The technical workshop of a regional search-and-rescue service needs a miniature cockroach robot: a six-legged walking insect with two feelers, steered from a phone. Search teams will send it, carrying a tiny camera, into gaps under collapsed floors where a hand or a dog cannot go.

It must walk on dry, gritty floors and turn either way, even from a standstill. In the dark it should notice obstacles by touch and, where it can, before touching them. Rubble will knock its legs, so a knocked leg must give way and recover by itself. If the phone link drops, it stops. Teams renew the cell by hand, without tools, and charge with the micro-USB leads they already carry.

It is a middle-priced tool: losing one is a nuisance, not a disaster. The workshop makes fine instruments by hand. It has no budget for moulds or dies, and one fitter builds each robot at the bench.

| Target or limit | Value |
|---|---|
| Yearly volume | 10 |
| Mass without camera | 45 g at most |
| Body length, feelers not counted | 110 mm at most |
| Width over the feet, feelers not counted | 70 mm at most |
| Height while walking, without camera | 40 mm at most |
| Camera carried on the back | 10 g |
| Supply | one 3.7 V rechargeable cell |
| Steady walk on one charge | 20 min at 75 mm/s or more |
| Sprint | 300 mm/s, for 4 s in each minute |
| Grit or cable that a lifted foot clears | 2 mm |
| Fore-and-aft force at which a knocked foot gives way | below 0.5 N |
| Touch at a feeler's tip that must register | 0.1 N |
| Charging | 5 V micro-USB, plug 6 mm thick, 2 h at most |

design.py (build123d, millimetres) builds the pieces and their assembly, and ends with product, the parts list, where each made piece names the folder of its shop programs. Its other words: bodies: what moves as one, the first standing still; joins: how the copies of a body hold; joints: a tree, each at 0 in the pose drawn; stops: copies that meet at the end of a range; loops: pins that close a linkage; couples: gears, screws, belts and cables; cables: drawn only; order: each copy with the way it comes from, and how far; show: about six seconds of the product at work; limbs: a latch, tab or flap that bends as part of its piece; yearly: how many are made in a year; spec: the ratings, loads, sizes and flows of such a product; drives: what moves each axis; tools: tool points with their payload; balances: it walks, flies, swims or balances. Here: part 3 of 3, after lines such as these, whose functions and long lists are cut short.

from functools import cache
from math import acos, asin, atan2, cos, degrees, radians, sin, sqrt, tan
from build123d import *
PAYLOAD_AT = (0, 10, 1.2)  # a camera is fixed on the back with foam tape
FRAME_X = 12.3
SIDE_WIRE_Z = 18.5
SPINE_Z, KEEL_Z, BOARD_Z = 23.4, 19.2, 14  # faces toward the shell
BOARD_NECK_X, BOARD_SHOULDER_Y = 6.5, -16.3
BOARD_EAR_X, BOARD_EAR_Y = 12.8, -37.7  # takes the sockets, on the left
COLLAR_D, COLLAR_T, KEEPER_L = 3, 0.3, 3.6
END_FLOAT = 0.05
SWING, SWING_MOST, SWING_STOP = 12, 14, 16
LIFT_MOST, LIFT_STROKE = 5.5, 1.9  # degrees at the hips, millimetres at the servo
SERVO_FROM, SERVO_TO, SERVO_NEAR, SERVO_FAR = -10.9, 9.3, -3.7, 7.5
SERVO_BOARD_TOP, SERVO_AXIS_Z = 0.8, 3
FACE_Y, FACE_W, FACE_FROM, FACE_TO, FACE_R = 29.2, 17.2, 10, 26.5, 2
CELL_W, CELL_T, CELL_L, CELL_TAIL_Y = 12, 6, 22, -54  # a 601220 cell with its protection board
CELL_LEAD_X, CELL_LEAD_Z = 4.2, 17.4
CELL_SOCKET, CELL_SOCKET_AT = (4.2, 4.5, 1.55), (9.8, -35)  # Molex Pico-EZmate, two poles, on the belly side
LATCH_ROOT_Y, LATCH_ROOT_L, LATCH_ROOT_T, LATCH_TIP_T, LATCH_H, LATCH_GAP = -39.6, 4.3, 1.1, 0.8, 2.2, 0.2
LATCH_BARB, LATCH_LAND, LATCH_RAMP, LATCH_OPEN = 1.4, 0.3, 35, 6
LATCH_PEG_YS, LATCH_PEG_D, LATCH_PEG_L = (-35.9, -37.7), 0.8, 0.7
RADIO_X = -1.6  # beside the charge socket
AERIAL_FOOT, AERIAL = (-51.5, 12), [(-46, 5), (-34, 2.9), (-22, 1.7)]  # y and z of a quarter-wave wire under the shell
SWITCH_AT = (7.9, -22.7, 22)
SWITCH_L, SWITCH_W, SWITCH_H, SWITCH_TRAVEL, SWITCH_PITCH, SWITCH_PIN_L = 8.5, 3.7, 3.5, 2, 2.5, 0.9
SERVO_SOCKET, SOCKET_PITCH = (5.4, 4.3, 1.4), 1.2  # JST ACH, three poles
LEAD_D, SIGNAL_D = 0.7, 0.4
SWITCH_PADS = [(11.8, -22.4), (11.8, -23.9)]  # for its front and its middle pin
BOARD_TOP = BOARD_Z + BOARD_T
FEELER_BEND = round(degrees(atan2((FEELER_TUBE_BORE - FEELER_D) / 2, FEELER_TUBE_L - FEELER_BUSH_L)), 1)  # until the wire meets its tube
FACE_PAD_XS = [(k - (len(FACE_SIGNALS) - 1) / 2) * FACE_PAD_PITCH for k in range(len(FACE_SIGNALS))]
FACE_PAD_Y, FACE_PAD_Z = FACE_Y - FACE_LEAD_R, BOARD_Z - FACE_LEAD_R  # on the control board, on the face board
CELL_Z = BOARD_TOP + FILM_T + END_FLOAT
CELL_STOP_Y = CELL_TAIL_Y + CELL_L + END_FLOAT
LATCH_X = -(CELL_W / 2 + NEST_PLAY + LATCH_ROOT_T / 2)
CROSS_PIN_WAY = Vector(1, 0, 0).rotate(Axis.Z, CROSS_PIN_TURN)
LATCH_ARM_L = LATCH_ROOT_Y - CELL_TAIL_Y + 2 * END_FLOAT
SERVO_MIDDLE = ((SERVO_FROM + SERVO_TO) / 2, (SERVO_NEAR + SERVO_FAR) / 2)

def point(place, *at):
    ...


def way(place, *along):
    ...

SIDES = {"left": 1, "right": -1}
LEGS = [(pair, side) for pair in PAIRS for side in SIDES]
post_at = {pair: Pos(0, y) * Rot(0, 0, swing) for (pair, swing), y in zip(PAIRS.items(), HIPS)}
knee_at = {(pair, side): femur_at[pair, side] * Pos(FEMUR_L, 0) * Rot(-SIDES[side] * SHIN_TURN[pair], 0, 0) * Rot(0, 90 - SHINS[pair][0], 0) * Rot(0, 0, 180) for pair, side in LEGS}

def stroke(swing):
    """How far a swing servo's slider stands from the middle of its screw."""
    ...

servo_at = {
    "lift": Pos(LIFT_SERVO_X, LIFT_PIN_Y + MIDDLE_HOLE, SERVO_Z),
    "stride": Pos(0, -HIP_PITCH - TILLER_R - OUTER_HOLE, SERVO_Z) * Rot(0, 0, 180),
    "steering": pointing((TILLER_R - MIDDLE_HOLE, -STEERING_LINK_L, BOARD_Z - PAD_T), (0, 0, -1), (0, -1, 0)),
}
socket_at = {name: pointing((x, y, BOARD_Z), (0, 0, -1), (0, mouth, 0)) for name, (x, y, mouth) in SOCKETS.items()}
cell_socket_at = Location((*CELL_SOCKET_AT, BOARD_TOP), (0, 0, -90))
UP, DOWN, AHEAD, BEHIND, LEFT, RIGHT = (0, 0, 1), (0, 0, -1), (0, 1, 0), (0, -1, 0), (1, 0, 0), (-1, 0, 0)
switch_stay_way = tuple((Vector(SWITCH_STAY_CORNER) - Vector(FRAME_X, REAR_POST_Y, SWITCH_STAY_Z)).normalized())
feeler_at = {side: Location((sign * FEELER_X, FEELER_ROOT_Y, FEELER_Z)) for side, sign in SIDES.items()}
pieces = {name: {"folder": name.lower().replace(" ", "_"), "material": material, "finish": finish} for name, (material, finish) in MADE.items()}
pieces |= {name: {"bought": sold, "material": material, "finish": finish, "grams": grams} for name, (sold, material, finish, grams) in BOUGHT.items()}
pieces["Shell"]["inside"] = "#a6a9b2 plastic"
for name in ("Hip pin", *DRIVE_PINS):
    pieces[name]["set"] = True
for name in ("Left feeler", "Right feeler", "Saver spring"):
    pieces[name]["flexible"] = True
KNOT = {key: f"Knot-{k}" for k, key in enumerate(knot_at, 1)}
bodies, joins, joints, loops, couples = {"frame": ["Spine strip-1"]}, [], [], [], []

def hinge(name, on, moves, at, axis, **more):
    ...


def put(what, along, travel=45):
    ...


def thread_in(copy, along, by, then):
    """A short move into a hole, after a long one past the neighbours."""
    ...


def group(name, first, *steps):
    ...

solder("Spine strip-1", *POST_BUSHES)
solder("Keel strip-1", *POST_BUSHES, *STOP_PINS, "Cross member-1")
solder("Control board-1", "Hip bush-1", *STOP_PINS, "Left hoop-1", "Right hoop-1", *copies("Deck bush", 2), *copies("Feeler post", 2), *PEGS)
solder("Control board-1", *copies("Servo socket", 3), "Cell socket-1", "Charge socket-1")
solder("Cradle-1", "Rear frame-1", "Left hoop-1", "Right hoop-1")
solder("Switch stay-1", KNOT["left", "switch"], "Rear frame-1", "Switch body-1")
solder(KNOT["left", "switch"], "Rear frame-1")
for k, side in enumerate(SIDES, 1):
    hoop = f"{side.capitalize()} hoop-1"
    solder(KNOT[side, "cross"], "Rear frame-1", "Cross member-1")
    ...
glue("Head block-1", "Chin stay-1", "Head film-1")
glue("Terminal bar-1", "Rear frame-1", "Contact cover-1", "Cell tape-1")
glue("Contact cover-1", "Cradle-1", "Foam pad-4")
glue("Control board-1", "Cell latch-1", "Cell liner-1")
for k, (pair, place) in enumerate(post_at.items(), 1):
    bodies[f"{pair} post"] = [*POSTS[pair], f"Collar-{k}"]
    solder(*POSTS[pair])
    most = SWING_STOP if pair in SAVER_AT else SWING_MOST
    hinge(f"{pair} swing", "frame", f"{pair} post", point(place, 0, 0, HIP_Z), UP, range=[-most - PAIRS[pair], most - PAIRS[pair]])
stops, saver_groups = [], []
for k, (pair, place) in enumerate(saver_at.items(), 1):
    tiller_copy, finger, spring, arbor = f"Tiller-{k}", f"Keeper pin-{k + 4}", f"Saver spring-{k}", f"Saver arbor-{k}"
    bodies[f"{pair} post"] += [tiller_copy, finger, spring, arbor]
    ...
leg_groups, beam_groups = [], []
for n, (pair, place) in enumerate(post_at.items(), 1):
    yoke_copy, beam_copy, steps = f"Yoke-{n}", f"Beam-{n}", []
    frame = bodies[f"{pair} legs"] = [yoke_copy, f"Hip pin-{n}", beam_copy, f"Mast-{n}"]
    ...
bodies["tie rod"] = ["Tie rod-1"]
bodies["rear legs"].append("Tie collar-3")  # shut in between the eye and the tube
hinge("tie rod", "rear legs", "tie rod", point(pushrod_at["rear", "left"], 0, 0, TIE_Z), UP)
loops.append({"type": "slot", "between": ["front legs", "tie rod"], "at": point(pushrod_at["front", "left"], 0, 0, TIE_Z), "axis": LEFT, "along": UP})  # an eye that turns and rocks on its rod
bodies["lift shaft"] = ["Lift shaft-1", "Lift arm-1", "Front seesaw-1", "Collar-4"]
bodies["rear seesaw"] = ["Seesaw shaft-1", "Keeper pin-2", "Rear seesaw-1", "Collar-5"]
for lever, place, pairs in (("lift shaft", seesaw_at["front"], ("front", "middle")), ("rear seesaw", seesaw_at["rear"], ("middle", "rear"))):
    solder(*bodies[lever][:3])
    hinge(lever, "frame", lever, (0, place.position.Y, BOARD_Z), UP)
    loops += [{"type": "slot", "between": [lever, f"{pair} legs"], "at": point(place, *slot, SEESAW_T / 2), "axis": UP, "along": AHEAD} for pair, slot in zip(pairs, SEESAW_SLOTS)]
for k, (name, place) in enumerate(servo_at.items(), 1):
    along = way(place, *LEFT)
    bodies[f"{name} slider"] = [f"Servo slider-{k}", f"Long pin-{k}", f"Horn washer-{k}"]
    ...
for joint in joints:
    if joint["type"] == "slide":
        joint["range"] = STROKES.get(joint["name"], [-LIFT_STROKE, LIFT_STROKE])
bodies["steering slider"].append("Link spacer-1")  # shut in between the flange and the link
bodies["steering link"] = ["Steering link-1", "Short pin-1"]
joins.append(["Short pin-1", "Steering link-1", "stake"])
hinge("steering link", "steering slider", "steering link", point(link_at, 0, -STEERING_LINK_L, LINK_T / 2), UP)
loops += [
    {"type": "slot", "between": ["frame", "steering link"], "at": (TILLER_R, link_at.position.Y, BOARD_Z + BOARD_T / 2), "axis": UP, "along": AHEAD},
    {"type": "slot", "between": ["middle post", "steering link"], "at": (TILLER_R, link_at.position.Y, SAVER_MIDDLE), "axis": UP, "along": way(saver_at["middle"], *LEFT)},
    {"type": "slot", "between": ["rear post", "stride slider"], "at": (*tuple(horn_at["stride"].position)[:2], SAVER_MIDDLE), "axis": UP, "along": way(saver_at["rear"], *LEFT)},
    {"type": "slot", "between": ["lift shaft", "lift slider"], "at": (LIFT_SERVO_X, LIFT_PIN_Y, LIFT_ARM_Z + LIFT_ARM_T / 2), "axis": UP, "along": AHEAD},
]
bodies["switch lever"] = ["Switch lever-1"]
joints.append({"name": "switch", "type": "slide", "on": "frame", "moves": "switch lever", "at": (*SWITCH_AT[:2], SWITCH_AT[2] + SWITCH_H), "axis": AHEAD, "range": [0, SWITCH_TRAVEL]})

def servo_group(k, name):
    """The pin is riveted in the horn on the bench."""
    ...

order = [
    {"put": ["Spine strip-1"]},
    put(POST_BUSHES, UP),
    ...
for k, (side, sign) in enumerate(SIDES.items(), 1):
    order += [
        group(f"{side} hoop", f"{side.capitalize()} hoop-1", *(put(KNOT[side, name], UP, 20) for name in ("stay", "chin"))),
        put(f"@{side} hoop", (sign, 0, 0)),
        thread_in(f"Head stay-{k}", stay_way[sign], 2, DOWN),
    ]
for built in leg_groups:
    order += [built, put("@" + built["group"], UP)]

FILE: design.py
order += [
    put("Collar-1", DOWN),
    thread_in("Keeper pin-1", way(post_at["front"], *LEFT), KEEPER_L, DOWN),
    thread_in("Keeper pin-3", way(post_at["middle"], *CROSS_PIN_WAY), 5.2, LEFT),
    thread_in("Keeper pin-4", way(post_at["rear"], *-CROSS_PIN_WAY), 4.2, RIGHT),
    put(["Collar-4", "Collar-5"], LEFT),
    {"put": ["Lift arm-1"], "path": [(2.6, 0, 0), (1, 3.6, 0), (0, 0, 0.4), (0, 40, 0)]},
    group("lift shaft", "Lift shaft-1", put("Front seesaw-1", DOWN, 5)),
    put("@lift shaft", DOWN),
    group("rear seesaw", "Seesaw shaft-1", put("Rear seesaw-1", DOWN, 5)),
    put("@rear seesaw", DOWN),
    put("Keeper pin-2", LEFT),
    put("Tie rod-1", DOWN),
    put("Tie collar-3", DOWN),
]
for built in beam_groups:
    order += [built, put("@" + built["group"], DOWN)]
for k, name in enumerate(servo_at, 1):
    order += servo_group(k, name)
order.append(put(KNOT["left", "switch"], UP))
for k, side in enumerate(SIDES, 1):
    order += [group(f"{side} rail", f"Skid rail-{k}", put(KNOT[side, "rail front"], AHEAD, 5), put(KNOT[side, "rail rear"], BEHIND, 5)), put(f"@{side} rail", UP)]
order += [
    put("Chin stay-1", AHEAD),
    thread_in("Switch stay-1", switch_stay_way, 1.7, UP),
    put(["Switch body-1", "Switch lever-1"], UP),
    group("face", "Face board-1", put(["Eye hood-1", "Eye hood-2", "Short hood-1", "Short hood-2"], AHEAD, 6)),
    put("@face", AHEAD),
    *(move for k, side in enumerate(SIDES, 1) for move in (
        group(f"{side} feeler", f"Feeler tube-{k}", put(f"Feeler bush-{k}", BEHIND, 6), put(f"{side.capitalize()} feeler-1", AHEAD, 25)), put(f"@{side} feeler", AHEAD))),
    group("head", "Head block-1", put("Head film-1", AHEAD, 5)),
    put("@head", UP),
    thread_in("Cell liner-1", UP, 1, BEHIND),
    put("Terminal bar-1", UP),
    group("cover", "Contact cover-1", put("Foam pad-4", DOWN, 5)),
    thread_in("@cover", BEHIND, 2, UP),
    put("Cell tape-1", UP),
    thread_in("Cell latch-1", UP, LATCH_PEG_L + END_FLOAT, BEHIND),
    *(put(f"Foot cap-{k}", way(knee_at[leg], *UP), 10) for k, leg in enumerate(LEGS, 1)),
    put("Shell-1", DOWN),
    put("Cell-1", BEHIND),
]

# Each feeler switch is one unit: the bush holds the wire on the axis of its own tube, 0.5 clear all round, wherever the boards lie.
for k, (side, place) in enumerate(feeler_at.items(), 1):
    feeler_copy = f"{side.capitalize()} feeler-1"
    bodies[f"{side} feeler"] = [feeler_copy]
    hinge(f"{side} feeler", "frame", f"{side} feeler", point(place, 0, 0, 0), UP, range=[-FEELER_BEND, FEELER_BEND], flexes=feeler_copy)
    stops += [{"joint": f"{side} feeler", "at": at, "between": [feeler_copy, f"Feeler tube-{k}"]} for at in (-FEELER_BEND, FEELER_BEND)]

# The cell is charged in the robot, on a free lead. To renew it, its plug is lifted, a fingernail holds the latch aside, and it slides out at the tail
limbs = [{"name": "latch", "of": "Cell latch-1", "box": [(-LATCH_ROOT_L, -2 * LATCH_ARM_L, 0), (LATCH_ROOT_L, 0, 2 * LATCH_H)], "at": (LATCH_X, LATCH_ROOT_Y, BOARD_TOP + LATCH_GAP + LATCH_H / 2), "axis": DOWN, "range": [0, LATCH_OPEN]}]
bodies["cell"] = ["Cell-1"]
joints.append({"name": "cell", "type": "slide", "on": "frame", "moves": "cell", "at": (0, CELL_TAIL_Y + CELL_L / 2, CELL_Z + CELL_T / 2), "axis": BEHIND, "range": [0, CELL_L + 3],
               "comes_out": True, "after": {"latch": LATCH_OPEN}, "holds_by": ["latch", "Cell-1"]})
stops.append({"joint": "cell", "at": 0, "between": ["Cell-1", "Terminal bar-1"]})

# Electrics
# Cell rail, 3.7 V, 2.8 A peak: cell with its protection, two leads, keyed socket J1, and the main transistor Q1.
#   The slide switch on pads SW1 is the stop: it works the gate of Q1, which cuts servos and logic alike.
# Charge rail, 5 V, 0.1 A: micro-USB socket J9 and charger U4, ahead of Q1; it fills the cell in 90 minutes, and stops. U1 reports the cell's voltage by radio.
# Servo rail, 1.8 A peak: in a steady run it is the cell rail, through Q2; for a sprint U1 opens Q2, and the step-up converter U3 raises it to 5 V.
# Logic rail, 3.0 V, 30 mA: regulator U2 on the cell rail feeds the radio module U1 and the face board.
#   U1's aerial is a wire on its U.FL socket, glued along the inside of the shell, away from the cell and the frame.
# Lift, stride and steering servo, 0.6 A peak each: driver and position track are on the servo's own board.
#   Three wires (minus, servo rail, pulse from U1) run to the keyed sockets J2, J3 and J4.
# Face board: six jumpers from pads J5 carry 3.0 V and minus, and join the infrared LED, its two receivers and the light sensor to U1.
# Feelers: each ends in a post on J7 or J8, an input of U1, and grounds it when it touches its tube, which is soldered to the face board.


def lead(d, *through):
    return {"d": d, "finish": "#e3b3b0 plastic", "through": [["frame", tuple(at), tuple(along)] for at, along in through]}


def cell_lead(pole):
    """Round the end of the nest's wall, over the stride servo's board, out under the side wire, and back into the plug."""
    x, y, plug = CELL_LEAD_X - pole * SOCKET_PITCH / 2, CELL_STOP_Y + 2.4 + pole * LEAD_D / 2, Vector(point(cell_socket_at, pole * SOCKET_PITCH / 2, CELL_SOCKET[1] / 2, 0.9))
    return lead(LEAD_D, ((x, CELL_TAIL_Y + CELL_L, CELL_LEAD_Z), AHEAD), ((x + 2.5, y, CELL_LEAD_Z), LEFT), ((FRAME_X, y, CELL_LEAD_Z), LEFT),
                ((FRAME_X + (y - plug.Y) / 2, (y + plug.Y) / 2, (CELL_LEAD_Z + plug.Z) / 2), (0, -3, -1)), (plug, RIGHT))


def servo_leads(pole):
    """From each servo's plain end to its plug: under the lift servo and over the feeler's tube; round the board's left edge; in an arch inside the shell."""
    plug = {name: Vector(point(place, pole * SOCKET_PITCH, SERVO_SOCKET[1] / 2, 0.8)) for name, place in socket_at.items()}
    root = {name: Vector(point(place, SERVO_FROM, SERVO_MIDDLE[1] + 1.5 + pole * 0.6, SERVO_BOARD_TOP)) for name, place in servo_at.items()}
    lift, stride, steering = root.values()
    y, arch = plug["lift"].Y, (plug["steering"].Y + steering.Y) / 2
    return [
        lead(SIGNAL_D, ((lift.X, y, lift.Z), RIGHT), ((lift.X - 1.2, y, 15.5), DOWN), ((lift.X + 0.5, y, 14.4), LEFT), ((-BOARD_NECK_X, y, 13.5), (4, 0, -1)), (plug["lift"], LEFT)),
        lead(SIGNAL_D, (stride, LEFT), ((BOARD_EAR_X + 1.5, (stride.Y + plug["stride"].Y) / 2, BOARD_TOP), DOWN), (plug["stride"], RIGHT)),
        lead(SIGNAL_D, (steering + Vector(0, -1, 0), DOWN), ((0, -20 + pole * 0.6, 5.6), (3, -1, 0)), ((11, arch - 3, 7.2), (2, -2, 1)), ((15, plug["steering"].Y, 11), UP), (plug["steering"], RIGHT)),
    ]


SWITCH_PIN_Z = SWITCH_AT[2] - 0.6
cables = [
    cell_lead(-1),
    cell_lead(1),
    *(cable for pole in (-1, 0, 1) for cable in servo_leads(pole)),
    lead(SIGNAL_D, ((RADIO_X, *AERIAL_FOOT), DOWN), *(((RADIO_X, y, z), (0, 6, -1)) for y, z in AERIAL)),
    *(lead(SIGNAL_D, ((SWITCH_AT[0] + 0.2, SWITCH_AT[1] + pin * SWITCH_PITCH, SWITCH_PIN_Z), (2, -pin, 0)), ((FRAME_X + 1, pad[1], SIDE_WIRE_Z + 0.5), DOWN), ((*pad, BOARD_TOP), DOWN)) for pin, pad in zip((1, 0), SWITCH_PADS)),
    *(lead(SIGNAL_D, ((x, FACE_PAD_Y, BOARD_Z), DOWN), ((x, FACE_Y, FACE_PAD_Z), AHEAD)) for x in FACE_PAD_XS),
]


def step(lift, stride, steering, seconds, **more):
    """Lift 1 puts the left front foot's tripod down; stride and steering 1 swing that tripod forward."""
    move = {
        "lift servo": lift * (LIFT_STROKE - 0.1),
        "stride servo": stride * (stroke(SWING) - stroke(-SWING)),
        "steering servo": steering * (stroke(-SWING) - stroke(SWING)),
        "switch": SWITCH_TRAVEL,
        "left feeler": 0,
    }
    return {"move": move | more, "seconds": seconds}


WALK = [step(lift, swing, swing, 0.2) | {"steady": True} for lift, swing in ((-1, 0.5), (0, 1), (1, 0.5), (0, 0))]  # the lift runs a quarter cycle off the stride
TURN = [step(-1, 0, 0, 0.15), step(-1, 0, 1, 0.25), step(0, 0, 1, 0.15), step(0, 0, 0, 0.25)]  # the middle pair strokes on the floor, and returns in the air
show = [step(0, 0, 0, 0.3), *WALK * 3, step(0, 0, 0, 0.3, **{"left feeler": FEELER_BEND}), *TURN * 2, *WALK * 2]

product = {
    "name": "Cockroach robot",
    "yearly": 10,
    "pieces": pieces,
    "bodies": bodies,
    "joins": joins,
    "joints": joints,
    "loops": loops,
    "couples": couples,
    "stops": stops,
    "limbs": limbs,
    # A hip rocks 1 radian for 24.5 mm of the lift servo: with the payload it bears 0.5 N, and 0.8 N at most with friction.
    # At 5 V a servo runs 120 mm/s free and stalls at 3.2 N; on the bare cell, 90 mm/s and 2.4 N. Walking, the lift strokes 1.8 mm each way and the feet clear 2.6 mm or more.
    # Sprinting, it strokes 1.3 mm, and all three servos move at once: 13.2 cycles a second of 22.7 mm are 300 mm/s if no foot slips, and about 250 with slip.
    # That takes 1.1 A, and 0.9 W in a motor, so the controller allows it for 5 s in a minute, which warms the motor by 20 K.
    # A steady run on the bare cell, at 5 cycles a second and 85 mm/s, takes 0.25 A for twenty minutes, and 0.13 W in a motor, or 25 K.
    "drives": [{"joint": f"{name} servo", "by": [f"Servo motor-{k}", f"Servo slider-{k}"], "rated": 1, "peak": 3.2, "speed": 120} for k, name in enumerate(servo_at, 1)],
    "tools": [{"on": "Shell-1", "at": PAYLOAD_AT, "payload_kg": 0.01}],
    "balances": True,
    "cables": cables,
    "order": order,
    "show": show,
    "spec": {"grams": 34, "volts": 3.7, "run_hours": 0.33},
}
